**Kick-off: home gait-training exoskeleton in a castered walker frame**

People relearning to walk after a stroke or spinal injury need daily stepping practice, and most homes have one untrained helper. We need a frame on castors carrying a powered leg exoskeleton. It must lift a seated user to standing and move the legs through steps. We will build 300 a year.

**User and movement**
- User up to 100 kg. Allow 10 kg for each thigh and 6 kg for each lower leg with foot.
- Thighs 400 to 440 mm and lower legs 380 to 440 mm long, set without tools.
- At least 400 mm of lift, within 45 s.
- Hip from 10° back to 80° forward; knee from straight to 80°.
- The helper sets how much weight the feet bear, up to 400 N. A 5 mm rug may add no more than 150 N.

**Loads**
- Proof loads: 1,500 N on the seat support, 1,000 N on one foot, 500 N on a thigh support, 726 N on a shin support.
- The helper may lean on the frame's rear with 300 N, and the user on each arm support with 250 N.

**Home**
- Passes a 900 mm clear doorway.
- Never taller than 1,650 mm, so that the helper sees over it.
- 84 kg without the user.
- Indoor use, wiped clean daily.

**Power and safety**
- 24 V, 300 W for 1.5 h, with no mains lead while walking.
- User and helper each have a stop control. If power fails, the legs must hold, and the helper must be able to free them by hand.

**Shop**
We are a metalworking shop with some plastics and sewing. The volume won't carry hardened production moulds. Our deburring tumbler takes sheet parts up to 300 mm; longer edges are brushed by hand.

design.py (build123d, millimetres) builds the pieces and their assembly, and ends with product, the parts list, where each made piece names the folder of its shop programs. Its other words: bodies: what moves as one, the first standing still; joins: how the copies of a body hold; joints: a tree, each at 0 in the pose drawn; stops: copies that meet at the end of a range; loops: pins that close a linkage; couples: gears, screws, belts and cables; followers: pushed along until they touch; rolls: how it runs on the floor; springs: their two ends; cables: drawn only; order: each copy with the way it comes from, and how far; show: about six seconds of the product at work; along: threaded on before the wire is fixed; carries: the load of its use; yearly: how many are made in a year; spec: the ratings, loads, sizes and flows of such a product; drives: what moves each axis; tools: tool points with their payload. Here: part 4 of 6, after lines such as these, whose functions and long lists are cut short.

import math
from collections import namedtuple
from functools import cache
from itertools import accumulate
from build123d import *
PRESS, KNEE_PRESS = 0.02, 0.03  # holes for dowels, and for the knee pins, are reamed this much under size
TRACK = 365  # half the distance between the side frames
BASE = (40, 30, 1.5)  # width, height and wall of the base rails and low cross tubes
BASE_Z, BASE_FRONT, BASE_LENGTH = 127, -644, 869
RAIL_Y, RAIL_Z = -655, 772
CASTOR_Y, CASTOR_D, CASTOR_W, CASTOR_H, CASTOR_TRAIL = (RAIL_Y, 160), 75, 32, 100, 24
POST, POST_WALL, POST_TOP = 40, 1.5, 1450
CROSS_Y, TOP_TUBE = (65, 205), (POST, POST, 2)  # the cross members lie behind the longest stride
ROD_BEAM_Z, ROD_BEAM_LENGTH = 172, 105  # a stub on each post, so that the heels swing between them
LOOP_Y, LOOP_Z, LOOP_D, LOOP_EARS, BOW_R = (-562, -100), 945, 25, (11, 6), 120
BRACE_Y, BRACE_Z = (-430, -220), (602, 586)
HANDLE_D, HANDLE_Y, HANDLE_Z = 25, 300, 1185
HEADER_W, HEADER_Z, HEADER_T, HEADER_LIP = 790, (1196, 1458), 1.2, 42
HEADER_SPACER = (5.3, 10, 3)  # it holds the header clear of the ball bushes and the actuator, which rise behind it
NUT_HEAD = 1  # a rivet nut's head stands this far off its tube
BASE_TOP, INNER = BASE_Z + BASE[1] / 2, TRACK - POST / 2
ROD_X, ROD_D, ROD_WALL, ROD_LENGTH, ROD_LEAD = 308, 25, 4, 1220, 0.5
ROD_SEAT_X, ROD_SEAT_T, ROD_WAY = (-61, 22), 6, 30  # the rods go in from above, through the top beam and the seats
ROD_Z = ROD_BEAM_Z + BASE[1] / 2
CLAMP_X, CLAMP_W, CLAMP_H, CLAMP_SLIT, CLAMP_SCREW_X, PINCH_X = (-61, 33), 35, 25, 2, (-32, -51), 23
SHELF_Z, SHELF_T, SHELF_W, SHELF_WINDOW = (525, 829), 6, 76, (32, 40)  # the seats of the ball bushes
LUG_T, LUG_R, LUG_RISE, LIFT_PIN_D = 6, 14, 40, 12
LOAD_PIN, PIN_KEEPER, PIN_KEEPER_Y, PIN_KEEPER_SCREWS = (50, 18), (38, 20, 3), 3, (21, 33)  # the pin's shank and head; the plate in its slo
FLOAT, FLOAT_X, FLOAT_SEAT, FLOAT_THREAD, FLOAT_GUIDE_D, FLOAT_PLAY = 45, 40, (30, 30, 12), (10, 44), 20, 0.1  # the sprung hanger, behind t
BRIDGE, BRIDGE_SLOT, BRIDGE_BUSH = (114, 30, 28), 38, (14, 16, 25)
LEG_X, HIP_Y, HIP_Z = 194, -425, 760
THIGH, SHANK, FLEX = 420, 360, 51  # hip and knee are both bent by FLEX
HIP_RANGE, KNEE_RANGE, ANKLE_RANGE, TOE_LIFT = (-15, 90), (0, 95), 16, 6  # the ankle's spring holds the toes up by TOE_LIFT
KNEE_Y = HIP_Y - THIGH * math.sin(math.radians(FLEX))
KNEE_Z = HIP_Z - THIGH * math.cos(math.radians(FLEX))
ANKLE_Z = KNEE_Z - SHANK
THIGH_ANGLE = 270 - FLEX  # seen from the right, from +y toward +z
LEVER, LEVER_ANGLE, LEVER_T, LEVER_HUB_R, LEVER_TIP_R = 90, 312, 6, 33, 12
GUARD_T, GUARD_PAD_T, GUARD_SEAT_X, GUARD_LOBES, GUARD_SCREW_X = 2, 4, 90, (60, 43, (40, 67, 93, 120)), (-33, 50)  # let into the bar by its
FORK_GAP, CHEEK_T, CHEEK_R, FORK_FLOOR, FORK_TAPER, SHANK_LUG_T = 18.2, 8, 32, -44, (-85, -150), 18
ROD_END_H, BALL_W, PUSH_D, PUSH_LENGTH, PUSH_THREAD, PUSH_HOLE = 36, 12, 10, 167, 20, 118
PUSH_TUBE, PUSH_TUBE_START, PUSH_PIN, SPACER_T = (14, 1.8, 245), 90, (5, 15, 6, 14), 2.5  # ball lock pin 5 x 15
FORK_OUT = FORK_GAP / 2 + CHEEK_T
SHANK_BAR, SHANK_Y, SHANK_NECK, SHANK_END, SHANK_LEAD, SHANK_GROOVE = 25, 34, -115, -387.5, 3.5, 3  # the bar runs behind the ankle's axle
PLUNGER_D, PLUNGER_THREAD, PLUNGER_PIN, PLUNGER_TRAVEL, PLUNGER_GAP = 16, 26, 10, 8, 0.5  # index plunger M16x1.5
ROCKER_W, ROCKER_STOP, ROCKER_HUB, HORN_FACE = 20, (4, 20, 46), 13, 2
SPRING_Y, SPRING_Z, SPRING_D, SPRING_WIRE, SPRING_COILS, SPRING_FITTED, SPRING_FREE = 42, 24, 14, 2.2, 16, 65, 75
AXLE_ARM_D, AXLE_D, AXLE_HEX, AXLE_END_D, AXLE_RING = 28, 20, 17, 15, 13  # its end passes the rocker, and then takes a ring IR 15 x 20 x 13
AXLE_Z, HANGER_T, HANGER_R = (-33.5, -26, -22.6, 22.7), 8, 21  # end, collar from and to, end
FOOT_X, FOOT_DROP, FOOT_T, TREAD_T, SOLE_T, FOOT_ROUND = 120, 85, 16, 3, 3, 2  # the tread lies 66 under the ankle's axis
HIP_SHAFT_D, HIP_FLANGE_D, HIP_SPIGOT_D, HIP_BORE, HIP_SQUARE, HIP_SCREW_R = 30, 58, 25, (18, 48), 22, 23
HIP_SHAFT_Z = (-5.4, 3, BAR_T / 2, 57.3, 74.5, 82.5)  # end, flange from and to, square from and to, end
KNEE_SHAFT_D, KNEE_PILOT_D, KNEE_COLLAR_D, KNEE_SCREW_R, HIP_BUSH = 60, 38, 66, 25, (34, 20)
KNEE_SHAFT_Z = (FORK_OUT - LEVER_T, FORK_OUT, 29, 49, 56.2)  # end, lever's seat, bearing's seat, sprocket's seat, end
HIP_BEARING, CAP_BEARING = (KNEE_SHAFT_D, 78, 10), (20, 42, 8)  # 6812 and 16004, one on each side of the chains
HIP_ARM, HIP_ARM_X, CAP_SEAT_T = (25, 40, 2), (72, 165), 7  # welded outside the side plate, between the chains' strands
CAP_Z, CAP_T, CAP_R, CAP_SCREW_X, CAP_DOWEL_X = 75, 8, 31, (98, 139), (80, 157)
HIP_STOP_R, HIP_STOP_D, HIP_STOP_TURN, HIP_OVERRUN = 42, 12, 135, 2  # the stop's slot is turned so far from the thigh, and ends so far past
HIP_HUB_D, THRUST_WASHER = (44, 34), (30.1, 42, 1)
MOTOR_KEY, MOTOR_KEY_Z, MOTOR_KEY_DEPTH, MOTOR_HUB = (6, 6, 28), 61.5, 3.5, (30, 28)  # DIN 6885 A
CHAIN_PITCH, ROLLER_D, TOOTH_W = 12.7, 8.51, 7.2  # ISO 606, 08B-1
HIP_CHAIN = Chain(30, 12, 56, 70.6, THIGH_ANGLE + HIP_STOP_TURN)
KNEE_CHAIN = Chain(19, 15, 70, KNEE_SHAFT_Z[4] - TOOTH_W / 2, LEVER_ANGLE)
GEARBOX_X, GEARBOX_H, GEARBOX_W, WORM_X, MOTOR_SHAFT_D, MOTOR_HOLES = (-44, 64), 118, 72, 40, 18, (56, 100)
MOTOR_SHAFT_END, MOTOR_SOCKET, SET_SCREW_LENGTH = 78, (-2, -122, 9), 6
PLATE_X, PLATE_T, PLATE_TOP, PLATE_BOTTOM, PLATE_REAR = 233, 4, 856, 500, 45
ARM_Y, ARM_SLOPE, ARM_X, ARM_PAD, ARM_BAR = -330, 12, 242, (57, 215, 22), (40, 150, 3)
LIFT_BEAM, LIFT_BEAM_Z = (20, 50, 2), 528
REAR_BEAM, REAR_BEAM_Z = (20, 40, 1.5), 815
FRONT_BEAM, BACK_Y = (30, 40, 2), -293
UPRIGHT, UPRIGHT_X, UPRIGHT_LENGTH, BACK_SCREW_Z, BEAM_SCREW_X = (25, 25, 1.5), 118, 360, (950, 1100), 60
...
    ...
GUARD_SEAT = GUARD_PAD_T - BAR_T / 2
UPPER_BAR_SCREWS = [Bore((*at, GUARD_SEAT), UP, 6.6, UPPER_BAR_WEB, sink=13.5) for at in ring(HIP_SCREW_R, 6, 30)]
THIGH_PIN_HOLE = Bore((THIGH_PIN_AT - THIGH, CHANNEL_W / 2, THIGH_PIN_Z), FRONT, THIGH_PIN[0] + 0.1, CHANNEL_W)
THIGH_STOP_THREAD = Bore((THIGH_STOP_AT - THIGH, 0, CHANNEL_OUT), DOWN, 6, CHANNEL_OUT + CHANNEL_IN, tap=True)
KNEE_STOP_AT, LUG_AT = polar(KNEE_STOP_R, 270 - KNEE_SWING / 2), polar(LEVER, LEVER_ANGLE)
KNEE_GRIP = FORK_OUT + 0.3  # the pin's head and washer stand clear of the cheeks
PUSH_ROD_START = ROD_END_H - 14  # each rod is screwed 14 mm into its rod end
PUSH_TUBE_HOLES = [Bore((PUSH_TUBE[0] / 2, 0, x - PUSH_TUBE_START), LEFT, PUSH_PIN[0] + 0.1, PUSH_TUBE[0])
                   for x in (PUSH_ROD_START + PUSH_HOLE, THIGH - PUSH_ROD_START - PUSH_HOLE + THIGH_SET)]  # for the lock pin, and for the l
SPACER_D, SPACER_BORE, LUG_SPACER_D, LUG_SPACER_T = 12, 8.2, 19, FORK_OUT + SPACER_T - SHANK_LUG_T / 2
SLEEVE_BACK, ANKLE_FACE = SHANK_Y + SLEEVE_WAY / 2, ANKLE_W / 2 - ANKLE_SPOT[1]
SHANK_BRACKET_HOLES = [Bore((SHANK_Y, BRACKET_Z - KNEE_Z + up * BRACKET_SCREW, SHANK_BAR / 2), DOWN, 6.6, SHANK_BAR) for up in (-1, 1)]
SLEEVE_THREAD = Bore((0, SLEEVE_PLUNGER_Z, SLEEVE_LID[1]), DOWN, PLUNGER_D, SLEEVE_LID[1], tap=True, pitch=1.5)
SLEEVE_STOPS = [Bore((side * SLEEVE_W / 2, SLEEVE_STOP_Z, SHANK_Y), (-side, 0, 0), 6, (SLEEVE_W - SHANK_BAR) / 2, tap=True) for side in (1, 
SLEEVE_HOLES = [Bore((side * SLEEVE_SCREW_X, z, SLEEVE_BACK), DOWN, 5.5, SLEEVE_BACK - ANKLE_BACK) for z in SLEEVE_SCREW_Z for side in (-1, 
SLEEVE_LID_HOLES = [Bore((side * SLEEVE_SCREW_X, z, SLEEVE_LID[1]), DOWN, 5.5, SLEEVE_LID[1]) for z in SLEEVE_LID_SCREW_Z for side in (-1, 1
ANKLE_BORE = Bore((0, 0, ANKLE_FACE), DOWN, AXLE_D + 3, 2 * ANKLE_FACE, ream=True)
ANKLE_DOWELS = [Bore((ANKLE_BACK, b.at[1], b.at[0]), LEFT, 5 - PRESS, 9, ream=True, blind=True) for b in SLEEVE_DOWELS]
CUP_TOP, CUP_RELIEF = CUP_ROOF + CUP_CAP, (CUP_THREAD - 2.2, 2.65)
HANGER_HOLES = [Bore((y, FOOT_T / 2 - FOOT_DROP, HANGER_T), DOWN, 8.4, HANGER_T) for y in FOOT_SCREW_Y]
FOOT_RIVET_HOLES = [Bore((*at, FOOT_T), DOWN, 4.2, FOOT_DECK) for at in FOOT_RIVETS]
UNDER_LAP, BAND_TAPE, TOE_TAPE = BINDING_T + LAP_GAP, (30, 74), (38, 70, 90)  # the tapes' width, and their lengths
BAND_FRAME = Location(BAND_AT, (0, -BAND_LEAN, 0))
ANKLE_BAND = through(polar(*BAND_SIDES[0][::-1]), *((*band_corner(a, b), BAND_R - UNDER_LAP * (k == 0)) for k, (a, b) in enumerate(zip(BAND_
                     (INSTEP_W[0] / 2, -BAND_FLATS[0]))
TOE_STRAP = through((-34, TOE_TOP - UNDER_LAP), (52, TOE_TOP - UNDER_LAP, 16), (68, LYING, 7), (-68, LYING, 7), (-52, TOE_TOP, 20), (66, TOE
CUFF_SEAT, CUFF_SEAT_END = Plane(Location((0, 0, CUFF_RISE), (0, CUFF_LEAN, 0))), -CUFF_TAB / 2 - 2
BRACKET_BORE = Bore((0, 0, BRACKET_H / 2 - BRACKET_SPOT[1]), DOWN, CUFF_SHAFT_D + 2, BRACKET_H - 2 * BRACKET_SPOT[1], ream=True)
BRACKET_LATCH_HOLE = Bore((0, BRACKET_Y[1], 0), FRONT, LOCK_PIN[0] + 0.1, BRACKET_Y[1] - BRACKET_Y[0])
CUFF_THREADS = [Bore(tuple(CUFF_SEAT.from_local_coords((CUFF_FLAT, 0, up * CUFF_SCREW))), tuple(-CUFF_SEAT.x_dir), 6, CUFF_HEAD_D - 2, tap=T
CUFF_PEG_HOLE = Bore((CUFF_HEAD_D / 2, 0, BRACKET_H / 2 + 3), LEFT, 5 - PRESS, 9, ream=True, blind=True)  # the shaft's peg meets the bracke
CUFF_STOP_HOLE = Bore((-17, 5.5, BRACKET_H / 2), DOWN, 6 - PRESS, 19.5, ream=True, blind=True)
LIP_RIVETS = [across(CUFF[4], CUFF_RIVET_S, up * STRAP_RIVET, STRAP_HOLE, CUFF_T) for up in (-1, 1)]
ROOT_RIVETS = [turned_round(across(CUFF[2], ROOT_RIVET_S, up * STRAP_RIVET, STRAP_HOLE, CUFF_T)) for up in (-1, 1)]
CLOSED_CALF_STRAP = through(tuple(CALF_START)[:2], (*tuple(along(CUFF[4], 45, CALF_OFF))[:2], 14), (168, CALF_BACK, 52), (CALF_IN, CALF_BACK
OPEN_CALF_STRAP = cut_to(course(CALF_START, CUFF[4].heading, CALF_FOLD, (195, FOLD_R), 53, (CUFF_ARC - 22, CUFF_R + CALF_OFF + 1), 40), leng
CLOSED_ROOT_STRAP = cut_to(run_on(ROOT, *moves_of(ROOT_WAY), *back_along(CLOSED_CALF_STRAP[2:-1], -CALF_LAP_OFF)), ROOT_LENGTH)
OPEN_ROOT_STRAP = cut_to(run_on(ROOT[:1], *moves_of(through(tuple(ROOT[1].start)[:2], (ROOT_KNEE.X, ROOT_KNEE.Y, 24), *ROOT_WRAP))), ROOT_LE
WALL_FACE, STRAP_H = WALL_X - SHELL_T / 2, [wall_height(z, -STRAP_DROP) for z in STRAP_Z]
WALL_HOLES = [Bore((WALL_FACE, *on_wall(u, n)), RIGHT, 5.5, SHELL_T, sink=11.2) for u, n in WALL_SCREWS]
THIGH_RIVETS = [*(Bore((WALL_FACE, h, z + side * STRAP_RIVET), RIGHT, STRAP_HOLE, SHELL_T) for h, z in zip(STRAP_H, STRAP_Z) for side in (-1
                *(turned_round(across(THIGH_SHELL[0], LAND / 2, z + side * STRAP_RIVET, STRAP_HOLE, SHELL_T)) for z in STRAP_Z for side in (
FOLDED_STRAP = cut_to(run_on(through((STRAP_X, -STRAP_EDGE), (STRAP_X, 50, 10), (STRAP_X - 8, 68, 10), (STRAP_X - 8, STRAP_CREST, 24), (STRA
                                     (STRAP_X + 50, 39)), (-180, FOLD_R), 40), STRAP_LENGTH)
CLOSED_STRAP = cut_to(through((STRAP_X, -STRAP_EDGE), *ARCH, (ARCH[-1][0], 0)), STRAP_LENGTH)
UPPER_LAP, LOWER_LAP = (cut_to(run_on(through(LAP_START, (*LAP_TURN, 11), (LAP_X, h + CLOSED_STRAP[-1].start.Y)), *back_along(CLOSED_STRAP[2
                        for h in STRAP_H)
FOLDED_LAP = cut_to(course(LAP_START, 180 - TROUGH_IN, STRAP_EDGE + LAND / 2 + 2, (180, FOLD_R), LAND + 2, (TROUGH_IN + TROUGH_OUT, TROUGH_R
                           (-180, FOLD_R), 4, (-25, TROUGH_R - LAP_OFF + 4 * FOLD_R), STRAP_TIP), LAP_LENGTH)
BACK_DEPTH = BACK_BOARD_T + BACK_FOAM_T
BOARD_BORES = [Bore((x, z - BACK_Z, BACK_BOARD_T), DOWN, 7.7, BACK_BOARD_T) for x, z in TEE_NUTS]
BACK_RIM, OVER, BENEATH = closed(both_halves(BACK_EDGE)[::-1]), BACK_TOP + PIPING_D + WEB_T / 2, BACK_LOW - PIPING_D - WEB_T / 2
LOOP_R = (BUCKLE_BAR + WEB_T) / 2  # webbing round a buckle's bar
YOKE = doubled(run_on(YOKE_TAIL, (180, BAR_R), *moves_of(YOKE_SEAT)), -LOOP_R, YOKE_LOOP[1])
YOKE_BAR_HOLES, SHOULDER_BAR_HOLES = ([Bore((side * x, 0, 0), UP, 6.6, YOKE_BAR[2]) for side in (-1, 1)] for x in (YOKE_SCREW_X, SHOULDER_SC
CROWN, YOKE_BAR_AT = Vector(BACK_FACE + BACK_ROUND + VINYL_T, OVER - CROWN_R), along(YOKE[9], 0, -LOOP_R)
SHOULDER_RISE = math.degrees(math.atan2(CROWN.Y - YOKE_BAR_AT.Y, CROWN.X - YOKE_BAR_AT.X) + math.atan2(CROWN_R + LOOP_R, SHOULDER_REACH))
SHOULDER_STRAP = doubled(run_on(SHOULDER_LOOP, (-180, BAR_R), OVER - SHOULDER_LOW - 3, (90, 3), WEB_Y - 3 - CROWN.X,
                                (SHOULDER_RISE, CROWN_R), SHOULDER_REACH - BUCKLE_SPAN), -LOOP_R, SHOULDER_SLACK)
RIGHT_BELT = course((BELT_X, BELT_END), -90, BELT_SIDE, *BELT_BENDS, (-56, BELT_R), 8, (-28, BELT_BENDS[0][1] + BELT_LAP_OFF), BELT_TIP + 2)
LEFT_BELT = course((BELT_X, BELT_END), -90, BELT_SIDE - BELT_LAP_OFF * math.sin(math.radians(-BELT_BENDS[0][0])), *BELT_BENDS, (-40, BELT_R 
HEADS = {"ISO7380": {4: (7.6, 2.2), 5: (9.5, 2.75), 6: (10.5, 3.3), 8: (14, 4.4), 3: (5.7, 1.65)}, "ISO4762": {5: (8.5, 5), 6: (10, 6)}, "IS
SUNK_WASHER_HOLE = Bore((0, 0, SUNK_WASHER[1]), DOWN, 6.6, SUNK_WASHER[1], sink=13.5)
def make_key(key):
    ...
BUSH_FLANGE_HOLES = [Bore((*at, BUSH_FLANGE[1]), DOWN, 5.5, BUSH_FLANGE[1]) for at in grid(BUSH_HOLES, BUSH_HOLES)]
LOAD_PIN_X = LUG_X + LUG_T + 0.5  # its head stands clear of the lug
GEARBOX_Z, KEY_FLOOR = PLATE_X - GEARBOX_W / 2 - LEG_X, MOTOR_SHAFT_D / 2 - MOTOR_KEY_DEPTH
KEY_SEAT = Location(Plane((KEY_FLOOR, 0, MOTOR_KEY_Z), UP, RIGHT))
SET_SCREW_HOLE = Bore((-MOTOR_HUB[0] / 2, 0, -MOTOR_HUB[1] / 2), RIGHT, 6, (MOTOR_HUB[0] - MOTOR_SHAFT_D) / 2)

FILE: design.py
KNEE_SPROCKET_HOLES = [Bore((*at, TOOTH_W / 2), DOWN, 5.5, TOOTH_W, sink=11.2) for at in KNEE_SCREW_AT]


def make_gearmotor_output():
    end, low = MOTOR_SHAFT_END, GEARBOX_Z - GEARBOX_W / 2
    with BuildPart() as output:
        add(turned([(0, end), (MOTOR_SHAFT_D - 1, end), (MOTOR_SHAFT_D, end - 0.5), (MOTOR_SHAFT_D, GEARBOX_Z + 9.9), (58, GEARBOX_Z + 9.9), (58, GEARBOX_Z - 9.9),
                    (MOTOR_SHAFT_D, GEARBOX_Z - 9.9), (MOTOR_SHAFT_D, low), (0, low)]))
        add(KEY_SEAT * make_key((MOTOR_KEY[0] - PRESS, *MOTOR_KEY[1:])), mode=Mode.SUBTRACT)  # N9
    return output.part


def make_motor_sprocket(chain):
    hub, length = MOTOR_HUB
    with BuildPart() as sprocket:
        extrude(teeth_outline(chain.motor_teeth), amount=TOOTH_W / 2, both=True)
        with Locations((0, 0, TOOTH_W / 2)):
            Cylinder(hub / 2, length, align=UNDER)
            Cylinder(MOTOR_SHAFT_D / 2, length, align=UNDER, mode=Mode.SUBTRACT)
            Box(KEY_FLOOR + MOTOR_KEY[1] + 0.3, MOTOR_KEY[0], length, align=(Align.MIN, Align.CENTER, Align.MAX), mode=Mode.SUBTRACT)
        drill([SET_SCREW_HOLE._replace(depth=hub / 2)])
    return sprocket.part


def make_knee_sprocket():
    with BuildPart() as sprocket:
        extrude(teeth_outline(KNEE_CHAIN.teeth), amount=TOOTH_W / 2, both=True)
        Hole(KNEE_PILOT_D / 2)
        drill(KNEE_SPROCKET_HOLES)
    return sprocket.part


ROD_END_THREAD = Bore((ROD_END_H, 0, 0), LEFT, 8, 16)


def make_chain(chain):
    pins = chain_layout(chain)[1]
    links = [Location((p + q) / 2, math.degrees(math.atan2(q.Y - p.Y, q.X - p.X))) for p, q in zip(pins, pins[1:] + pins[:1])]
    with BuildPart() as loop:
        for first, z, thick, high in ((0, 3.9, 1.75, 11.8), (0, -5.65, 1.75, 11.8), (1, 5.65, 1.6, 10.9), (1, -7.25, 1.6, 10.9)):
            with BuildSketch(Plane.XY.offset(z)):
                with Locations(*links[first::2]):
                    SlotCenterToCenter(CHAIN_PITCH, high)
            extrude(amount=thick)
        with Locations(*pins):
            Cylinder(ROLLER_D / 2, 7.8)
    return loop.part


def make_rod_end_body():
    with BuildPart() as body:
        Cylinder(11, 9)
        with Locations(Location((8, 0, 0), (0, 90, 0))):
            Cylinder(6.25, ROD_END_H - 8, align=ON)
        with BuildSketch(Plane.YZ.offset(ROD_END_H)):
            RegularPolygon(7, 6, major_radius=False)
        extrude(amount=-5)
        drill([ROD_END_THREAD])
        Sphere(7.97, mode=Mode.SUBTRACT)
    return body.part


def make_rod_end_ball():
    with BuildPart() as ball:
        Sphere(7.94)
        Box(16, 16, BALL_W, mode=Mode.INTERSECT)
        Hole(4)
    return ball.part


def make_plunger_body():
    with BuildPart() as body:
        Cylinder(PLUNGER_D / 2, PLUNGER_THREAD, align=UNDER)
        with BuildSketch():
            RegularPolygon(19 / 2, 6, major_radius=False)
        extrude(amount=8)
        Hole(PLUNGER_PIN / 2 + 0.03)
        with Locations((0, 0, -4)):  # room for the pin's collar and spring
            Cylinder(PLUNGER_PIN / 2 + 1.5, PLUNGER_TRAVEL + 2, align=ON, mode=Mode.SUBTRACT)
    return body.part


def make_plunger_pin():
    tip, d = -PLUNGER_THREAD - PLUNGER_TRAVEL, PLUNGER_PIN
    return turned([(0, tip), (d - 1.6, tip), (d, tip + 0.8), (d, -4), (d + 2.8, -4), (d + 2.8, -2), (d, -2), (d, 8.3), (19, 8.3), (19, 16), (31, 25), (31, 30), (20, 37.3), (0, 37.3)])


def make_lock_pin(pin):
    d, grip, tip, handle = pin
    end, top = -grip - tip, 2.5 + round(0.7 * handle)
    return turned([(0, end), (0.7 * d, end), (d, end + 0.15 * d), (d, 0), (1.5 * d, 0), (1.5 * d, 2.5), (handle - 2, 2.5), (handle, 3.5), (handle, top - 1), (handle - 2, top), (d, top),
                   (d, top + 4), (0, top + 4)])


def make_battery():
    with BuildPart() as pack:
        Box(*BATTERY, align=ON)
        fillet(pack.edges().filter_by(Axis.Z), 6)
        with BuildSketch():
            RectangleRounded(BATTERY_EARS[0] + 24, BATTERY_EARS[1] + 14, 4)
            with GridLocations(*BATTERY_EARS, 2, 2):
                Circle(2.3, mode=Mode.SUBTRACT)
        extrude(amount=2)
        with Locations((-BATTERY[0] / 2, 0, 64)):
            Box(16, 66, 14)  # keyed sockets for the load and the charger
    return pack.part


def eared(body, ears, width, turn=0):
    """A unit on a flange 2 mm thick with a screw hole at each end."""
    with BuildPart() as unit:
        with BuildSketch():
            RectangleRounded(ears + 12, width, 3, rotation=turn)
            with Locations(polar(ears / 2, turn), polar(-ears / 2, turn)):
                Circle(2.3, mode=Mode.SUBTRACT)
        extrude(amount=2)
        add(body)
    return unit.part


def make_gait_driver():
    with BuildPart() as body:
        Box(*DRIVER, align=ON)
        with Locations((0, 0, DRIVER[2])):
            with GridLocations(15, 36, 6, 2):
                Box(11, 9, 8, align=ON)  # keyed sockets
    return eared(body.part, DRIVER_EARS, DRIVER[0], 90)


def make_contactor():
    with BuildPart() as body:
        Cylinder(20, 46, align=ON)
        with Locations((0, 0, 46)):
            with GridLocations(20, 1, 2, 1):
                Cylinder(4, 8, align=ON)
    return eared(body.part, CONTACTOR_EARS, 30)


def make_fuse_holder():
    with BuildPart() as body:
        Box(FUSE_EARS - 12, 24, 22, align=ON)
    return eared(body.part, FUSE_EARS, 24)


def make_stop_body():
    return turned([(0, 11), (29.5, 11), (29.5, 0), (22, 0), (22, -13), (20, -13), (20, -47), (0, -47)])


def make_stop_head():
    return turned([(0, 0), (18, 0), (18, 9), (40, 9), (40, 19), (36, 24), (24, 28), (0, 28)])


def make_main_switch():
    with BuildPart() as switch:
        add(turned([(0, 2), (23, 2), (23, 0), (20, 0), (20, -18), (0, -18)]))
        with Locations(Location((0, 0, 2), (12, 0, 0))):
            Cylinder(8, 5)
    return switch.part


def make_charging_socket():
    return turned([(0, -6), (13, -6), (13, 3), (19, 3), (19, 0), (16, 0), (16, -18), (0, -18)])


def make_grommet():
    bore, flange = GROMMET_HOLE - 5, GROMMET_HOLE + 5
    return turned([(bore, 2), (flange, 2), (flange, 0), (GROMMET_HOLE, 0), (GROMMET_HOLE, -DECK_T), (GROMMET_HOLE + 2, -DECK_T), (GROMMET_HOLE, -DECK_T - 3), (bore, -DECK_T - 3)])


HANDSET_PLUG = (-14, 36)


def make_handset_socket():
    """It goes in from behind the plate, with its lead on."""
    back, nose = HANDSET_PLUG
    return turned([(0, back), (15, back), (15, -3), (21, -3), (21, 0), (16, 0), (16, 10), (15, 10), (15, nose - 8), (9, nose), (0, nose)])


def make_handset():
    with BuildPart() as case:
        Box(*HANDSET, align=ON)
        fillet(case.edges().filter_by(Axis.Z), 10)
        fillet(case.faces().sort_by(Axis.Z)[-1].edges(), 4)
        with Locations((0, -20, HANDSET[2])):
            with GridLocations(18, 17, 2, 3):
                Cylinder(5.5, 1.5, align=ON)  # up, down, faster, slower, start, pause
        add(Pos(0, HANDSET_STOP_Y, HANDSET[2]) * make_handset_stop(), mode=Mode.SUBTRACT)
    return case.part


def make_handset_stop():
    return turned([(0, -7), (20, -7), (20, -4), (16, -4), (16, 5), (30, 5), (30, 11), (22, 15), (0, 15)])


def make_buckle():
    with BuildPart() as buckle:
        with BuildSketch():
            RectangleRounded(SHOULDER_W + 7, BUCKLE_H, 3)
            with GridLocations(1, 12, 1, 2):
                Rectangle(SHOULDER_W + 1, 7, mode=Mode.SUBTRACT)
        extrude(amount=LOOP_R + 1.5 * WEB_T, both=True)
        with Locations((0, 0, -LOOP_R), (0, 0, LOOP_R)):  # its bars pinch the strap and its slack
            Box(SHOULDER_W, BUCKLE_H, WEB_T - 0.06, mode=Mode.SUBTRACT)
    return buckle.part


def latch(width, start, end, bars):
    """A press-button buckle with its tongue in, along y, and a bar for webbing of that width at each of bars."""
    first, last = min(start, *bars), max(end, *bars)
    with BuildPart() as buckle:
        with BuildSketch():
            with Locations((0, (start + end) / 2)):
                RectangleRounded(width + 9, end - start, 4)
        extrude(amount=BUCKLE_BAR, both=True)
        with Locations((0, (start + end) / 2, BUCKLE_BAR)):
            Cylinder(10, 2, align=ON)
        with Locations(*((side * (width / 2 + 2.25), (first + last) / 2) for side in (-1, 1))):
            Box(3.5, last - first + BUCKLE_BAR + 1, BUCKLE_BAR + 1)
        with Locations(*(Location((0, y, 0), (0, 90, 0)) for y in bars)):
            Cylinder(BUCKLE_BAR / 2, width + 2)
    return buckle.part


def make_release_buckle():
    return latch(SHOULDER_W, 7, BUCKLE_SPAN - 7, (0, BUCKLE_SPAN))


ANCHOR_EYE = Bore((0, 0, ANCHOR_T), DOWN, 8.4, ANCHOR_T)


def make_anchor_buckle():
    with BuildPart() as buckle:
        with BuildSketch():
            SlotCenterPoint((0, 16), (0, 0), 22)
        extrude(amount=ANCHOR_T)
        add(Pos(0, 0, ANCHOR_CRANK) * latch(SLING_W, 30, ANCHOR_SPAN - 7, (ANCHOR_SPAN,)))
        drill([ANCHOR_EYE])
    return buckle.part


def cord(path, d=PIPING_D):
    with BuildPart() as piece:
        with BuildSketch(Plane(path @ 0, z_dir=path % 0)):
            Circle(d / 2)
        sweep(path=path)
    return piece.part


def make_piping(runs, left=0):
    return cord(Wire(beside(runs, left)))


PIPING_OUT = PIPING_D / 2 - 0.3


def make_tip_piping(runs, width, tip):
    """Along one edge of a strap, round its tip, and back along the other."""
    last, r = runs[-1], tip + PIPING_OUT
    sides = beside([*runs[:-1], last._replace(length=last.length - tip)])

    def corner(way, degrees):
        s, z = polar(r, degrees)
        return along(last, last.length - tip + s) + Vector(0, 0, way * (width / 2 - tip + z))
    edges = [edge.moved(Pos(0, 0, way * (width / 2 + PIPING_OUT))) for way in (1, -1) for edge in sides]
    edges += [Edge.make_three_point_arc(*(corner(way, a) for a in (90, 45, 0))) for way in (1, -1)]
    return cord(Wire([*edges, Edge.make_line(corner(1, 0), corner(-1, 0))]))


def make_pad_piping(pad):
    (s0, s1), corners = pad.span, pad.corners
    rim = closed([(s0, 0, corners[0]), (s0, pad.length, corners[2]), (s1, pad.length, corners[3]), (s1, 0, corners[1])])
    count = 4 * round(length_of(rim) / 40)

    def point(way, out=0):
        s, z, _ = on_course(rim, way, 1.2)
        side = (2 * s - s0 - s1) / (s1 - s0)  # a wedge's flanks overhang its rim
        return on_pad(pad, s + pad.wedge * (7.5 * math.sin(side * math.pi / 2) + 15 * max(side, 0) ** 4) * min((z + 40) / 150, 1), z, PIPING_D / 2 + 0.1 + out)

    ways = [(length_of(rim) - 0.5) * k / count for k in range(count + 1)]
    rings = [Wire.make_circle(PIPING_D / 2, Plane(point(way), point(way, 1) - point(way), point(way + 0.01) - point(way - 0.01))) for way in ways]
    with BuildPart() as piping:
        add([Solid.make_loft(rings[k:k + 5]) for k in range(0, count, 4)])
    return piping.part


def make_left_pad_piping(pad):
    return mirror(make_pad_piping(pad), Plane.XY)


def make_seam(length):
    with BuildPart() as seam:
        Cylinder(SEAM_D / 2, length - 2)
    return seam.part


BACK_SEAM, BACK_SEAM_IN = through(*BACK_EDGE[2:4], (BACK_EDGE[4][0], BACK_EDGE[4][1] + 24)), 19


def make_back_seam():
    return cord(Wire(beside(BACK_SEAM, -BACK_SEAM_IN)), SEAM_D)


# Each strap's tape: hook or loop, its centre line, the strap's thickness (positive if the tape lies on its left), and its width
Tape = namedtuple("Tape", "kind runs strap width", defaults=(TAPE_W,))
TAPES = {
    **{f"{name} thigh strap tape": Tape("loop", last_of(runs, LOOP_LENGTH), -STRAP_T) for name, runs in (("Closed", CLOSED_STRAP), ("Folded", FOLDED_STRAP))},
    **{f"{name} lap strap tape": Tape("hook", cut_to(last_of(runs, HOOK_LENGTH + 6), HOOK_LENGTH), -STRAP_T)
       for name, runs in (("Upper", UPPER_LAP), ("Lower", LOWER_LAP), ("Folded", FOLDED_LAP))},
    **{f"{name} calf strap tape": Tape("hook", last_of(runs, CALF_TAPE), -CALF_STRAP_T) for name, runs in (("Closed", CLOSED_CALF_STRAP), ("Open", OPEN_CALF_STRAP))},
    **{f"{name} root strap tape": Tape("loop", last_of(runs, CALF_TAPE), -ROOT_STRAP_T) for name, runs in (("Closed", CLOSED_ROOT_STRAP), ("Open", OPEN_ROOT_STRAP))},
    "Right belt tape": Tape("hook", cut_to(last_of(RIGHT_BELT, BELT_TAPE + 6), BELT_TAPE), -BELT_T),
    "Left belt tape": Tape("loop", last_of(LEFT_BELT, BELT_TAPE), BELT_T),
    "Ankle band loop": Tape("loop", cut_to(ANKLE_BAND, BAND_TAPE[1]), -BINDING_T, BAND_TAPE[0]),
    "Ankle band hook": Tape("hook", last_of(ANKLE_BAND, BAND_TAPE[1]), BINDING_T, BAND_TAPE[0]),
    "Toe strap loop": Tape("loop", cut_to(TOE_STRAP[:1], TOE_TAPE[1]), BINDING_T, TOE_TAPE[0]),
    "Toe strap hook": Tape("hook", cut_to(last_of(TOE_STRAP, TOE_TAPE[2] + 36), TOE_TAPE[2]), -BINDING_T, TOE_TAPE[0]),
}


def make_tape(name):
    _, runs, strap, width = TAPES[name]
    with BuildPart() as tape:
        extrude(band(runs, TAPE_T, (strap + math.copysign(TAPE_T, strap)) / 2), amount=width / 2, both=True)
    return tape.part


# ---------------------------------------------------------------- where each copy stands

Copy = namedtuple("Copy", "name piece at body side job")
COPIES, SIDES = [], ("right", "left")


def frame(origin, x, z):
    return Location(Plane(origin, x, z))


def side_on(x, y, z):
    """For what is drawn as seen from the right."""
    return frame((x, y, z), REAR, RIGHT)


def pointing(at, way):
    return Location(Plane(at, z_dir=way))


def mirrored(at, even):
    """The place on the other side, of a piece that is the same on both sides of its own plane even."""
    plane = Plane(at * Location(even))
    origin, x, z = (Vector(-v.X, v.Y, v.Z) for v in (plane.origin, plane.x_dir, plane.z_dir))
    return frame(origin, x, -z) * Location(even).inverse()


def put(piece, body, *places, job="", side=""):
    for at in places:
        number = 1 + sum(c.piece == piece for c in COPIES)
        COPIES.append(Copy(f"{piece}-{number}", piece, at, body if body in ("frame", "hanger", "carriage") else f"{side} {body}", side, job))


def pair(piece, body, *places, even=Plane.XZ, job=""):
    put(piece, body, *places, job=job, side="right")
    put(piece, body, *(mirrored(at, even) for at in places), job=job, side="left")


def handed(piece, body, at, even=Plane.XY):
    """A right and a left piece, each the other's mirror image in the plane even."""
    put(f"Right {piece}", body, at, side="right")
    put(f"Left {piece}", body, mirrored(at, even), side="left")


def pick(piece, job=None, side=None):
    return [c for c in COPIES if c.piece == piece and job in (None, c.job) and side in (None, c.side)]


def copies(piece, shape):
    return [c.at * shape for c in pick(piece)]


def mouths(place, bores, out=0):
    """The places of screws or rivets in these holes, with their heads so far out."""
    return [place * pointing(Vector(b.at) - Vector(b.along) * out, -Vector(b.along)) for b in bores]


def sunk(place, bores):
    return [at for b in bores for at in mouths(place, [b], (HEADS["ISO10642"][int(b.d)][0] - b.sink) / 2)]


def far_ends(place, bores, beyond=0):
    return [place * pointing(Vector(b.at) + Vector(b.along) * (b.depth + beyond), b.along) for b in bores]


def edges_of(place, width):
    return [place * Pos(0, 0, up * (width / 2 + PIPING_OUT)) for up in (-1, 1)]


def seams_on(place, runs, thick, from_tip):
    return [place * Pos(on_course(runs, length_of(runs) - s, thick / 2 + SEAM_D / 2 - 0.3)) for s in from_tip]


def clamps_on(place, bores, strap):
    """The places of the bars that lie on a strap, each over two of these holes."""
    return [place * frame((Vector(a.at) + Vector(b.at)) / 2 - Vector(a.along) * (strap - STRAP_SQUEEZE), Vector(b.at) - Vector(a.at), -Vector(a.along)) for a, b in zip(bores[::2], bores[1::2])]


OVERTURNED = Rot(180, 0, 0)

# Frame
RAIL = frame((TRACK, BASE_FRONT, BASE_Z), RIGHT, REAR)
CROSS, ROD_BEAM = side_on(-CROSS_LENGTH / 2, CROSS_Y[0], BASE_Z - BASE[1]), side_on(ROD_BEAM_END, 0, ROD_BEAM_Z)
SEAT_Z = {"low": ROD_Z, "top": POST_TOP - POST - ROD_SEAT_T}
CLAMPS = {"low": Pos(ROD_X, 0, SEAT_Z["low"] + ROD_SEAT_T + CLAMP_H / 2), "top": Pos(ROD_X, 0, SEAT_Z["top"] - CLAMP_H / 2)}
CASTORS = {"front": Location((TRACK, CASTOR_Y[0], CASTOR_H), 270), "rear": Location((TRACK, CASTOR_Y[1], CASTOR_H), 90)}
HEADER_OFF = NUT_HEAD + HEADER_SPACER[2]
HEADER_PLACE = side_on(0, -POST / 2 - HEADER_OFF - HEADER_T / 2, HEADER_Z[0])
pair("Base rail", "frame", RAIL, even=Plane.YZ)
put("Cross member", "frame", CROSS)
put("Rear cross member", "frame", side_on(-INNER, CROSS_Y[1], BASE_Z))
pair("Rod beam", "frame", ROD_BEAM, even=Plane.YZ)
put("Top beam", "frame", side_on(-INNER, 0, POST_TOP - POST / 2))
put("Right post", "frame", Pos(TRACK, 0, BASE_TOP), side="right")
put("Left post", "frame", Pos(-TRACK, 0, BASE_TOP), side="left")
pair("Castor socket", "frame", Pos(TRACK, CASTOR_Y[0], CASTOR_H))
pair("Castor seat", "frame", Pos(TRACK, CASTOR_Y[1], CASTOR_H))
for job, z in SEAT_Z.items():
    pair("Rod seat", "frame", Pos(ROD_X, 0, z), job=job)
pair("Side rail", "frame", side_on(TRACK, RAIL_Y, RAIL_FOOT), even=Plane.XY)
pair("Hand loop", "frame", side_on(TRACK, LOOP_Y[0], RAIL_Z), even=Plane.XY)
pair("Front brace", "frame", side_on(TRACK, RAIL_Y, BRACE_Z[0]), even=Plane.XY)
pair("Rear brace", "frame", side_on(TRACK, -POST / 2, BRACE_Z[1]), even=Plane.XY)
pair("Loop stay", "frame", Pos(TRACK, LOOP_Y[1], RAIL_Z + LOOP_EARS[0]))
SLEEVED = {"Grip": ("Hand loop", LOOP_Y[0], LOOP_Z, 180), "Front guard": ("Front brace", BRACE_Y[0], BRACE_Z[0], 0), "Rear guard": ("Rear brace", BRACE_Y[1], BRACE_Z[1], 180)}
SLEEVE_HALVES = {f"{piece} half {half}": bow for piece, bow in SLEEVED.items() for half in "AB"}
for piece, (_, y, z, turn) in SLEEVE_HALVES.items():
    for side, x in zip(SIDES, (TRACK, -TRACK)):
        put(piece, "frame", side_on(x, y, z) * Rot(0, turn, 0), side=side)
put("Push handle", "frame", Pos(0, POST / 2, HANDLE_Z))
pair("Float seat", "frame", Pos(FLOAT_X, 0, BRIDGE_TOP))
put("Header", "frame", HEADER_PLACE)
pair("Rivet nut", "frame", *mouths(Pos(TRACK, 0, BASE_TOP), post_holes(1)), job="post")
pair("Header spacer", "frame", *mouths(Pos(TRACK, 0, BASE_TOP), post_holes(1), NUT_HEAD))
pair("Screw M5x16, thread lock", "frame", *mouths(Pos(TRACK, 0, BASE_TOP), post_holes(1), HEADER_OFF + HEADER_T), job="header")
PLUGGED = {"Base rail": RAIL * Pos(0, 0, BASE_LENGTH), "Cross member": CROSS * Pos(0, 0, CROSS_LENGTH), "Rod beam": ROD_BEAM * OVERTURNED}
for tube, end in PLUGGED.items():
    pair("Rail plug", "frame", end, job=tube)
pair("Post plug", "frame", Pos(TRACK, 0, POST_TOP))
for end, at in CASTORS.items():
    pair("Castor head", "frame", at, job=end)
    pair("Castor fork", f"{end} fork", at, job=end)
    pair("Castor wheel", f"{end} wheel", at, job=end)

# Lift
pair("Guide rod", "frame", Pos(ROD_X, 0, ROD_Z))
pair("Buffer sleeve", "frame", CLAMPS["low"] * Pos(0, 0, CLAMP_H / 2))
for job, at in CLAMPS.items():
    heads = mouths if job == "low" else far_ends
    pair("Rod clamp", "frame", at, even=Plane.XY, job=job)
    pair("Clamp washer", "frame", *heads(at, CLAMP_HOLES))
    pair("Cap screw M6x35, thread lock", "frame", *heads(at, CLAMP_HOLES, CLAMP_WASHER_T), job="seat")
    pair("Cap screw M6x35, thread lock", "frame", *mouths(at, PINCH_HOLES[:1]), job="pinch")
put("Actuator housing", "carriage", frame((0, 0, LOW_PIN_Z), REAR, UP))
put("Actuator rod", "hanger", frame((0, 0, TOP_PIN_Z), REAR, UP))
HANGER, SPRING_ROD = Pos(0, 0, TOP_PIN_Z), Pos(FLOAT_X, 0, BRIDGE_TOP)
KEEPER_PLACE = side_on(-LUG_X - LUG_T - PIN_KEEPER[2], PIN_KEEPER_Y + PIN_KEEPER[0] / 2, LOW_PIN_Z)
put("Bridge", "hanger", HANGER)
put("Bridge bush", "hanger", *mouths(HANGER, BRIDGE_BORES, -(BRIDGE[2] + BRIDGE_BUSH[2]) / 2))
put("Clevis pin", "hanger", *mouths(HANGER, [BRIDGE_PIN_HOLE]))
put("E-clip", "hanger", *far_ends(HANGER, [BRIDGE_PIN_HOLE], 0.42))
pair("Spring rod", "frame", SPRING_ROD)
pair("Float spring", "frame", SPRING_ROD * Pos(0, 0, FLOAT_END))
pair("End washer", "frame", *mouths(SPRING_ROD, [FLOAT_END_THREAD]), job="float")
pair("Screw M8x16, thread lock", "frame", *mouths(SPRING_ROD, [FLOAT_END_THREAD], END_WASHER_T), job="float")
put("Load pin", "carriage", side_on(LOAD_PIN_X, 0, LOW_PIN_Z))
put("Pin keeper", "carriage", KEEPER_PLACE)
put("Screw M5x10, thread lock", "carriage", *mouths(KEEPER_PLACE, PIN_KEEPER_HOLES), job="keeper")

# Carriage
HIP = side_on(LEG_X, HIP_Y, HIP_Z)
PLATE_FACE = side_on(PLATE_OUT, HIP_Y, HIP_Z)
BEAMS = {"Lift beam": (side_on(-PLATE_X, LIFT_BEAM_Y, LIFT_BEAM_Z), LIFT_BEAM_HOLES), "Rear beam": (side_on(-PLATE_X, REAR_BEAM_Y, REAR_BEAM_Z), REAR_BEAM_HOLES),
         "Front beam": (side_on(-PLATE_X, FRONT_BEAM_Y, HIP_Z), FRONT_BEAM_NUTS)}
UPRIGHT_PLACE = Pos(UPRIGHT_X, BACK_Y + UPRIGHT[1] / 2, UPRIGHT_Z)
ARMREST = Location((ARM_X, ARM_Y, PLATE_TOP), (ARM_SLOPE, 0, 0)) * Pos(0, -5 - ARM_BAR[1] / 2)
LID_PLACE = frame((0, 0, LID_Z), RIGHT, FRONT)
pair("Side plate", "carriage", side_on(PLATE_X, HIP_Y, HIP_Z), even=Plane.XY.offset(PLATE_T / 2))

for beam, (at, holes) in BEAMS.items():
    put(beam, "carriage", at)
    put("Rivet nut", "carriage", *mouths(at, holes), job=beam)
for z in SHELF_Z:
    pair("Bush seat", "carriage", Pos(ROD_X, 0, z))
    pair("Ball bush", "carriage", Pos(ROD_X, 0, z + SHELF_T))
    pair("Screw M5x16, thread lock", "carriage", *mouths(Pos(ROD_X, 0, z + SHELF_T), BUSH_FLANGE_HOLES), job="bush")
pair("Hip arm", "carriage", frame((PLATE_OUT + HIP_ARM[0] / 2, HIP_Y + HIP_ARM_X[0], HIP_Z), RIGHT, REAR))
pair("Cap seat", "carriage", PLATE_FACE * Pos(0, 0, HIP_ARM[0]))
pair("Back upright", "carriage", UPRIGHT_PLACE, even=Plane.YZ)
pair("Upright plug", "carriage", UPRIGHT_PLACE * Pos(0, 0, UPRIGHT_LENGTH))
put("Belt bracket", "carriage", BRACKET_FRAME)
pair("Lift lug", "carriage", side_on(LUG_X, 0, LOW_PIN_Z), even=Plane.XY.offset(LUG_T / 2))
pair("Armrest bar", "carriage", ARMREST, even=Plane.YZ)
pair("Armrest pad", "carriage", ARMREST * Pos(0, 0, ARM_BAR[2]), even=Plane.YZ)
put("Front panel", "carriage", side_on(0, 0, 0))
put("Screw M5x16, thread lock", "carriage", *far_ends(side_on(0, 0, 0), PANEL_HOLES), job="panel")
put("Lid", "carriage", LID_PLACE)
put("Screw M4x8, nylon patch", "carriage", *mouths(LID_PLACE, LID_HOLES), job="lid")
handed("side panel", "carriage", PLATE_FACE, Plane.YZ)
pair("Panel liner", "carriage", PLATE_FACE, even=Plane.XY.offset(LINER_T / 2))
pair("Screw M4x6, nylon patch", "carriage", *mouths(PLATE_FACE, LINER_HOLES))
pair("Clinch nut", "carriage", *(PLATE_FACE * Pos(*at) * OVERTURNED for at in LINER_POSTS), job="liner")
pair("Short standoff", "carriage", *(PLATE_FACE * Pos(*at, LINER_T) for at in LINER_POSTS))
pair("Side bow", "carriage", PLATE_FACE * Location((*LINER_BOW_HOLES[0].at[:2], LINER_T), 270 - COVER_LEAN) * Rot(90, 0, 0), even=Plane.XY)
pair("Screw M4x8, nylon patch", "carriage", *mouths(PLATE_FACE, LINER_BOW_HOLES), job="bow")
pair("Cover standoff", "carriage", *(PLATE_FACE * Pos(*at) for at in COVER_POSTS))
pair("Screw M4x8, nylon patch", "carriage", *mouths(PLATE_FACE, COVER_HOLES), job="side panel")

# Drives
THIGH_PLACE, LEVER_PLACE = HIP * Rot(0, 0, THIGH_ANGLE), HIP * Rot(0, 0, LEVER_ANGLE)
for job, chain, x in zip(("hip", "knee"), (HIP_CHAIN, KNEE_CHAIN), MOTOR_AT):
    case, shaft = HIP * Pos(x, 0, GEARBOX_Z), HIP * Location((x, 0, 0), chain_layout(chain)[2])
    wheel = shaft * Pos(0, 0, chain.z) * (OVERTURNED if job == "knee" else Pos())
    pair("Gearmotor case", "carriage", case, even=Plane.XY, job=job)
    pair("Gearmotor output", f"{job} motor", shaft, job=job)
    pair("Freewheel knob", f"{job} knob", case * frame((0, GEARBOX_H / 2, 0), RIGHT, REAR), job=job)
    pair("Motor key", f"{job} motor", shaft * KEY_SEAT, job=job)
    pair(f"{job.title()} motor sprocket", f"{job} motor", wheel)
    pair("Set screw M6x6, thread lock", f"{job} motor", *mouths(wheel, [SET_SCREW_HOLE], SET_SCREW_LENGTH - SET_SCREW_HOLE.depth), job=job)
    pair(f"{job.title()} chain", "carriage", HIP * Pos(0, 0, chain.z), even=Plane.XY)
    pair("Washer M8", "carriage", *(PLATE_FACE * Pos(x + dx, dy) for dx, dy in grid(*MOTOR_HOLES)), job=job)
    pair("Screw M8x16, thread lock", "carriage", *(PLATE_FACE * Pos(x + dx, dy, WASHER_T) for dx, dy in grid(*MOTOR_HOLES)), job="motor")

# Hip
CAP, GUARD, KNEE_WHEEL = HIP * Pos(0, 0, CAP_Z), THIGH_PLACE * Pos(0, 0, GUARD_SEAT - GUARD_T), LEVER_PLACE * Pos(0, 0, KNEE_CHAIN.z)
pair("Hip housing", "carriage", HIP)
pair("Snap ring 78", "carriage", HIP * Pos(0, 0, SNAP_Z))
pair("Hip bearing outer ring", "carriage", HIP * Pos(0, 0, KNEE_SHAFT_Z[2]))
pair("Hip bearing inner ring", "lever", HIP * Pos(0, 0, KNEE_SHAFT_Z[2]))
pair("Bearing cap", "carriage", CAP, even=Plane.XY.offset(CAP_T / 2))
pair("Cap bearing outer ring", "carriage", CAP)
pair("Cap bearing inner ring", "thigh", CAP)
pair("Dowel 12x16", "carriage", CAP * Pos(*HIP_STOP_AT, CAP_T - 16))
pair("Dowel 5x16", "carriage", *(CAP * Pos(x, 0, -CAP_SEAT_T) for x in CAP_DOWEL_X), job="cap")
pair("Screw M8x16, thread lock", "carriage", *mouths(CAP, CAP_SCREW_HOLES), job="cap")
pair("Hip shaft", "thigh", THIGH_PLACE)
pair("Thrust washer", "thigh", HIP * Pos(0, 0, HIP_SHAFT_Z[2]), job="inner")
pair("Thrust washer", "thigh", HIP * Pos(0, 0, HIP_SHAFT_Z[3] - THRUST_WASHER[2]), job="outer")
pair("Hip sprocket", "thigh", THIGH_PLACE * Location((0, 0, HIP_CHAIN.z), HIP_STOP_TURN))
pair("Countersunk washer", "thigh", CAP * Pos(0, 0, CAP_BEARING[2]), job="hip")
pair("Countersunk screw M6x16, thread lock", "thigh", *sunk(CAP * Pos(0, 0, CAP_BEARING[2]), [SUNK_WASHER_HOLE]), job="hip")
pair("Upper thigh bar", "thigh", THIGH_PLACE)
pair("Countersunk screw M6x16, thread lock", "thigh", *sunk(THIGH_PLACE, UPPER_BAR_SCREWS), job="thigh")
pair("Dowel 5x16", "thigh", THIGH_PLACE * Pos(HIP_SCREW_R, 0, GUARD_SEAT), job="thigh")
pair("Hip guard", "thigh", GUARD, even=Plane.XY.offset(GUARD_T / 2))
pair("Hip pad", "thigh", GUARD * Pos(0, 0, -GUARD_PAD_T), even=Plane.XY.offset(GUARD_PAD_T / 2))
pair("Screw M4x8, nylon patch", "thigh", *mouths(GUARD, GUARD_HOLES), job="guard")
pair("Knee shaft", "lever", LEVER_PLACE)
pair("Hip bush", "lever", HIP * Pos(0, 0, KNEE_SHAFT_Z[0] + 0.5 + HIP_BUSH[1]) * OVERTURNED, HIP * Pos(0, 0, KNEE_SHAFT_Z[4] - 0.5 - HIP_BUSH[1]))
pair("Circlip 60", "lever", LEVER_PLACE * Pos(0, 0, KNEE_CLIP_Z))
pair("Knee lever", "lever", LEVER_PLACE * Pos(0, 0, KNEE_SHAFT_Z[0]))
pair("Countersunk screw M5x16, thread lock", "lever", *sunk(LEVER_PLACE * Pos(0, 0, KNEE_SHAFT_Z[0]), LEVER_SCREWS), job="lever")
pair("Knee sprocket", "lever", KNEE_WHEEL)
pair("Countersunk screw M5x16, thread lock", "lever", *sunk(KNEE_WHEEL, KNEE_SPROCKET_HOLES), job="sprocket")

# Push rod; it runs outboard of the thigh bar
PUSH = HIP * Location((*LUG_AT, FORK_OUT + SPACER_T + BALL_W / 2), THIGH_ANGLE)
PUSH_ENDS = {"upper": ("lever", "push rod", PUSH), "lower": ("shank", "push tube", PUSH * Location((THIGH, 0, 0), 180))}
TUBE_PLACE = PUSH * frame((PUSH_TUBE_START, 0, 0), REAR, RIGHT)
for job, (body, rod, at) in PUSH_ENDS.items():
    pair("Rod end body", rod, at, job=job)
    pair("Rod end ball", body, at, job=job)
    pair("Push rod", rod, at * frame((PUSH_ROD_START, 0, 0), REAR, LEFT), job=job)
    pair("Jam nut M8", rod, at * frame((ROD_END_H, 0, 0), REAR, RIGHT), job=job)
pair("Rod end spacer", "lever", PUSH * Pos(0, 0, -BALL_W / 2 - SPACER_T))
pair("Screw M8x35", "lever", PUSH * Pos(0, 0, BALL_W / 2))
pair("Lock nut M8", "lever", PUSH * Pos(0, 0, -BALL_W / 2 - SPACER_T - LEVER_T) * OVERTURNED, job="lever")
pair("Lug spacer", "shank", PUSH * Pos(THIGH, 0, -BALL_W / 2 - LUG_SPACER_T))
pair("Screw M8x40, thread lock", "shank", PUSH * Pos(THIGH, 0, BALL_W / 2))
pair("Push tube", "push tube", TUBE_PLACE)
pair("Rod lock pin", "rod pin", *mouths(TUBE_PLACE, PUSH_TUBE_HOLES[:1]))
pair("Screw M5x25", "push tube", *mouths(TUBE_PLACE, PUSH_TUBE_HOLES[1:]))
pair("Lock nut M5", "push tube", *far_ends(TUBE_PLACE, PUSH_TUBE_HOLES[1:]))

# Thigh and knee
KNEE, LOWER_PLACE = side_on(LEG_X, KNEE_Y, KNEE_Z), THIGH_PLACE * Pos(THIGH, 0)
TROUGH = THIGH_PLACE * frame((PAD_ALONG, PAD_DROP, PAD_X - LEG_X), UP, (*polar(1, PAD_TILT), 0))
pair("Lower thigh bar", "lower thigh", LOWER_PLACE)
pair("Thigh lock pin", "thigh pin", *mouths(LOWER_PLACE, [THIGH_PIN_HOLE]))
pair("Screw M6x8, thread lock", "lower thigh", *mouths(LOWER_PLACE, [THIGH_STOP_THREAD]))
pair("Countersunk screw M5x16, thread lock", "lower thigh", *sunk(TROUGH, WALL_HOLES), job="shell")
pair("Strap clamp", "lower thigh", *clamps_on(TROUGH, THIGH_RIVETS, STRAP_T), job="thigh")
pair("Rivet 5x9", "lower thigh", *mouths(TROUGH, THIGH_RIVETS, STRAP_T - STRAP_SQUEEZE + STRAP_CLAMP[2]))
for piece, z in (("thigh shell", 0), ("thigh pad", -PAD_RISE), ("thigh cover", -PAD_RISE), ("thigh pad piping", -PAD_RISE)):
    handed(piece, "lower thigh", TROUGH * Pos(0, 0, z))
for level, h, z, lap in zip(("Upper", "Lower"), STRAP_H, STRAP_Z, (UPPER_LAP, LOWER_LAP)):
    for kind, side, outer, inner in (("Folded", "right", TROUGH * Pos(0, h, z), TROUGH * Pos(0, 0, z)),
                                     (level, "left", mirrored(TROUGH * Pos(0, h, z), Plane.XY), mirrored(TROUGH * Pos(0, 0, z), Plane.XY))):
        strap = "Folded thigh strap" if side == "right" else "Closed thigh strap"
        for piece in (strap, f"{strap} tape"):
            put(piece, "lower thigh", outer, side=side)
        put(f"{strap} piping", "lower thigh", *edges_of(outer, STRAP_W), side=side)
        for piece in ("lap strap", "lap strap piping", "lap strap tape"):
            put(f"{kind} {piece}", "lower thigh", inner, side=side)
    put("Strap seam", "lower thigh", *seams_on(inner, lap, STRAP_T, STRAP_SEAMS), side="left", job=level)
pair("Knee bush", "shank", KNEE * Pos(0, 0, FORK_GAP / 2) * OVERTURNED, job="outer")
pair("Knee bush", "shank", KNEE * Pos(0, 0, -FORK_GAP / 2), job="inner")
pair("Knee pin", "lower thigh", KNEE)
pair("Large washer M6", "lower thigh", KNEE * Pos(0, 0, KNEE_GRIP), job="knee pin")
pair("Screw M6x12, thread lock", "lower thigh", KNEE * Pos(0, 0, KNEE_GRIP + WASHER_T), job="knee pin")
pair("Dowel 8x32", "shank", KNEE * Pos(*KNEE_STOP_AT, -16))

# Shank, ankle and foot
ANKLE = Pos(LEG_X, KNEE_Y, ANKLE_Z)
WHEEL, SLEEVE_PLACE, ROCKER = ANKLE * side_on(0, 0, 0), ANKLE * frame((0, 0, 0), LEFT, REAR), ANKLE * Rot(-TOE_LIFT, 0, 0)
FOOT, AXLE_PLACE = ROCKER * Pos(FOOT_X - LEG_X, 0, -FOOT_DROP), ROCKER * side_on(0, 0, 0)
CUP, SLEEVE_LID_PLACE, HANGER_PLACE = SLEEVE_PLACE * Pos(0, -SPRING_Y), SLEEVE_PLACE * Pos(0, 0, SLEEVE_BACK), AXLE_PLACE * Pos(0, 0, AXLE_Z[1] - HANGER_T)
pair("Shank bar", "shank", KNEE, even=Plane.XY)
pair("Ankle sleeve", "sleeve", SLEEVE_PLACE, even=Plane.YZ)
pair("Sleeve lid", "sleeve", SLEEVE_LID_PLACE, even=Plane.YZ)
pair("Cap screw M5x20, thread lock", "sleeve", *mouths(SLEEVE_LID_PLACE, SLEEVE_LID_HOLES))
for piece, body in (("Plunger body", "sleeve"), ("Plunger pin", "length pin")):
    pair(piece, body, *mouths(SLEEVE_LID_PLACE, [SLEEVE_THREAD], PLUNGER_THREAD + PLUNGER_GAP - SLEEVE_THREAD.depth))
pair("Plunger nut", "sleeve", *mouths(SLEEVE_LID_PLACE, [SLEEVE_THREAD]))
pair("Set screw M6x12, thread lock", "sleeve", *mouths(SLEEVE_PLACE, SLEEVE_STOPS, 12 - SLEEVE_STOPS[0].depth - SHANK_GROOVE + 0.5))
pair("Ankle housing", "sleeve", WHEEL, even=Plane.XY)
pair("Dowel 5x16", "sleeve", *mouths(WHEEL, ANKLE_DOWELS, -8), job="ankle")
pair("Cap screw M5x40, thread lock", "sleeve", *mouths(SLEEVE_PLACE, SLEEVE_HOLES))
pair("Bush 20", "sleeve", *mouths(WHEEL, [ANKLE_BORE, turned_round(ANKLE_BORE)]))
pair("Spring cup", "sleeve", CUP)
pair("Ankle spring", "sleeve", CUP * Pos(0, 0, SPRING_Z))
pair("Ankle plunger", "ankle plunger", CUP)
pair("Cap screw M6x80, thread lock", "ankle plunger", CUP * Pos(0, 0, CUP_TOP))
pair("Ankle rocker", "foot", ROCKER, even=Plane.YZ)
pair("Ankle axle", "foot", AXLE_PLACE, even=Plane.YZ)
pair("Axle ring", "foot", AXLE_PLACE * Pos(0, 0, ROCKER_W / 2))
pair("End washer", "foot", AXLE_PLACE * Pos(0, 0, ROCKER_W / 2 + AXLE_RING), job="ankle")
pair("Screw M8x16, thread lock", "foot", AXLE_PLACE * Pos(0, 0, ROCKER_W / 2 + AXLE_RING + END_WASHER_T), job="ankle")
pair("Foot hanger", "foot", HANGER_PLACE, even=Plane.XY.offset(HANGER_T / 2))
pair("Countersunk washer", "foot", HANGER_PLACE * OVERTURNED, job="hanger")
pair("Countersunk screw M6x16, thread lock", "foot", *sunk(HANGER_PLACE * OVERTURNED, [SUNK_WASHER_HOLE]), job="hanger")
pair("Footplate", "foot", FOOT, even=Plane.YZ)
pair("Screw M8x25, thread lock", "foot", *mouths(HANGER_PLACE, HANGER_HOLES))
pair("Tread", "foot", FOOT * Pos(0, 0, FOOT_T), even=Plane.XY.offset(TREAD_T / 2))
pair("Sole", "foot", FOOT * Pos(0, 0, -SOLE_T), even=Plane.YZ)
pair("Rivet 4x10", "foot", *mouths(FOOT, FOOT_RIVET_HOLES, TREAD_T + BINDING_T))
pair("Stirrup strap", "foot", FOOT * Location((*BAND_AT[:2], 0), STIRRUP_TURN) * Rot(90, 0, 0), even=Plane.XY)
for piece in ("Toe strap", "Toe strap loop", "Toe strap hook"):
    pair(piece, "foot", FOOT * frame((0, TOE_Y, 0), RIGHT, FRONT), even=Plane.XY)
pair("Heel strap", "foot", FOOT * side_on(HEEL_RIVET[0], 0, 0), even=Plane.XY)
pair("Instep strap", "foot", FOOT * side_on(HEEL_RIVET[0], 0, 0), even=Plane.XY)
for piece in ("Ankle band", "Ankle band loop", "Ankle band hook"):
    pair(piece, "foot", FOOT * BAND_FRAME, even=Plane.XY)

# Calf cuff
HINGE = Location((CUFF_X, KNEE_Y, BRACKET_Z), (0, CUFF_LEAN, 0))
CUFF_PLACE = HINGE * CUFF_SEAT.location
HINGE_UP, CUFF_UP = Plane(HINGE).z_dir, Plane(CUFF_PLACE).z_dir
handed("cuff bracket", "shank", HINGE)
pair("Screw M6x35, thread lock", "shank", *far_ends(KNEE, SHANK_BRACKET_HOLES), job="cuff")
pair("Bush 16", "shank", *mouths(HINGE, [BRACKET_BORE, turned_round(BRACKET_BORE)]))
pair("Dowel 6x24", "shank", *mouths(HINGE, [CUFF_STOP_HOLE], -18.5))
pair("Dowel 5x16", "cuff", *mouths(HINGE, [CUFF_PEG_HOLE], -8), job="cuff")
pair("Lock pin", "cuff pin", *mouths(HINGE, [BRACKET_LATCH_HOLE]))
pair("Cuff shaft", "cuff", HINGE)
pair("Circlip 16", "cuff", HINGE * Pos(0, 0, CUFF_SHAFT_Z[1] - 1.05))
pair("Cuff shell", "cuff", CUFF_PLACE, even=Plane.XY)
pair("Screw M6x20, thread lock", "cuff", *mouths(HINGE, CUFF_THREADS, CUFF_T))
for piece in ("calf pad", "calf cover", "calf pad piping"):
    handed(piece, "cuff", CUFF_PLACE * Pos(0, 0, -CALF_H / 2))
for rivet, holes, thick in (("Rivet 5x13", LIP_RIVETS, CALF_STRAP_T), ("Rivet 5x12", ROOT_RIVETS, ROOT_STRAP_T)):
    pair("Strap clamp", "cuff", *clamps_on(CUFF_PLACE, holes, thick), job="calf")
    pair(rivet, "cuff", *mouths(CUFF_PLACE, holes, thick - STRAP_SQUEEZE + STRAP_CLAMP[2]))
for piece, side, at in (("Open", "right", CUFF_PLACE), ("Closed", "left", mirrored(CUFF_PLACE, Plane.XY))):
    wrap = at * Pos(0, 0, CALF_STRAP_UP if side == "right" else -CALF_STRAP_UP)
    for strap, place in (("calf strap", wrap), ("calf strap tape", wrap), ("root strap", at), ("root strap tape", at)):
        put(f"{piece} {strap}", "cuff", place, side=side)
    put(f"{piece} calf strap piping", "cuff", *edges_of(wrap, CALF_STRAP_W), side=side)

# Back pad and harness
BACK = frame((0, BACK_Y, BACK_Z), RIGHT, FRONT)
YOKE_BAR_PLACE, SHOULDER_BAR_PLACE = (frame((x, BACK_Y + WASHER_T, z), RIGHT, REAR) for x, z in ((0, YOKE_SCREW_Z), (SHOULDER_X, SHOULDER_SCREW_Z)))
CHEST = Location((0, YOKE_BAR_AT.X, YOKE_BAR_AT.Y), (SHOULDER_RISE, 0, 0))  # its y runs up the shoulder straps
ANCHOR, BELT_PLATE_PLACE = SLING_FRAME * frame((WING_X - WING_T, 0, 0), DOWN, LEFT), BELT_FRAME * side_on(WING_X + BELT_T, BELT_SCREWS[0], 0)
for piece in ("Back board", "Back foam", "Back cover"):
    put(piece, "carriage", BACK)
put("Back piping", "carriage", BACK * Pos(0, 0, 2 * PIPING_D))
BACK_SEAM_Z = BACK_DEPTH - BACK_ROUND + math.sqrt((BACK_ROUND + VINYL_T) ** 2 - (BACK_ROUND + VINYL_T - BACK_SEAM_IN) ** 2) + SEAM_D / 2 - 0.3
pair("Back seam", "carriage", BACK * Pos(0, 0, BACK_SEAM_Z), even=Plane.XY)
put("Seat pad", "carriage", Pos(0, SEAT_PAD_Y, BENEATH + WEB_T / 2))
put("Tee nut", "carriage", *mouths(BACK, BOARD_BORES))
pair("Screw M6x12, thread lock", "carriage", *mouths(UPRIGHT_PLACE, UPRIGHT_SEATS), job="back")
put("Screw M6x12, thread lock", "carriage", *mouths(BEAMS["Front beam"][0], BEAM_SEATS), job="back")
pair("Shoulder strap", "carriage", side_on(SHOULDER_X, 0, 0), even=Plane.XY)
pair("Shoulder bar", "carriage", SHOULDER_BAR_PLACE, even=Plane.YZ)
pair("Shoulder tack", "carriage", *(side_on(SHOULDER_X, 0, 0) * Pos(along(SHOULDER_STRAP[0], s, WEB_T / 2 + SEAM_D / 2 - 0.3)) for s in TACKS), even=Plane.XY)
pair("Washer M6", "carriage", *mouths(SHOULDER_BAR_PLACE, SHOULDER_BAR_HOLES))
pair("Screw M6x16, thread lock", "carriage", *far_ends(SHOULDER_BAR_PLACE, SHOULDER_BAR_HOLES))
pair("Release buckle", "carriage", CHEST * Pos(SHOULDER_X, 0), even=Plane.YZ)
put("Buckle", "carriage", CHEST * Pos(SHOULDER_X, BUCKLE_SPAN + KEEPER_AT), side="right")
put("Strap tail", "carriage", CHEST * Pos(SHOULDER_X, BUCKLE_SPAN + TAB_AT, LOOP_R + WEB_T / 2), side="right")
put("Harness yoke", "carriage", side_on(0, 0, 0))
put("Yoke bar", "carriage", YOKE_BAR_PLACE)
put("Yoke tack", "carriage", *(side_on(0, 0, 0) * Pos(along(YOKE[0], s + 8, -WEB_T / 2 - SEAM_D / 2 + 0.3)) for s in TACKS))
put("Washer M6", "carriage", *mouths(YOKE_BAR_PLACE, YOKE_BAR_HOLES))
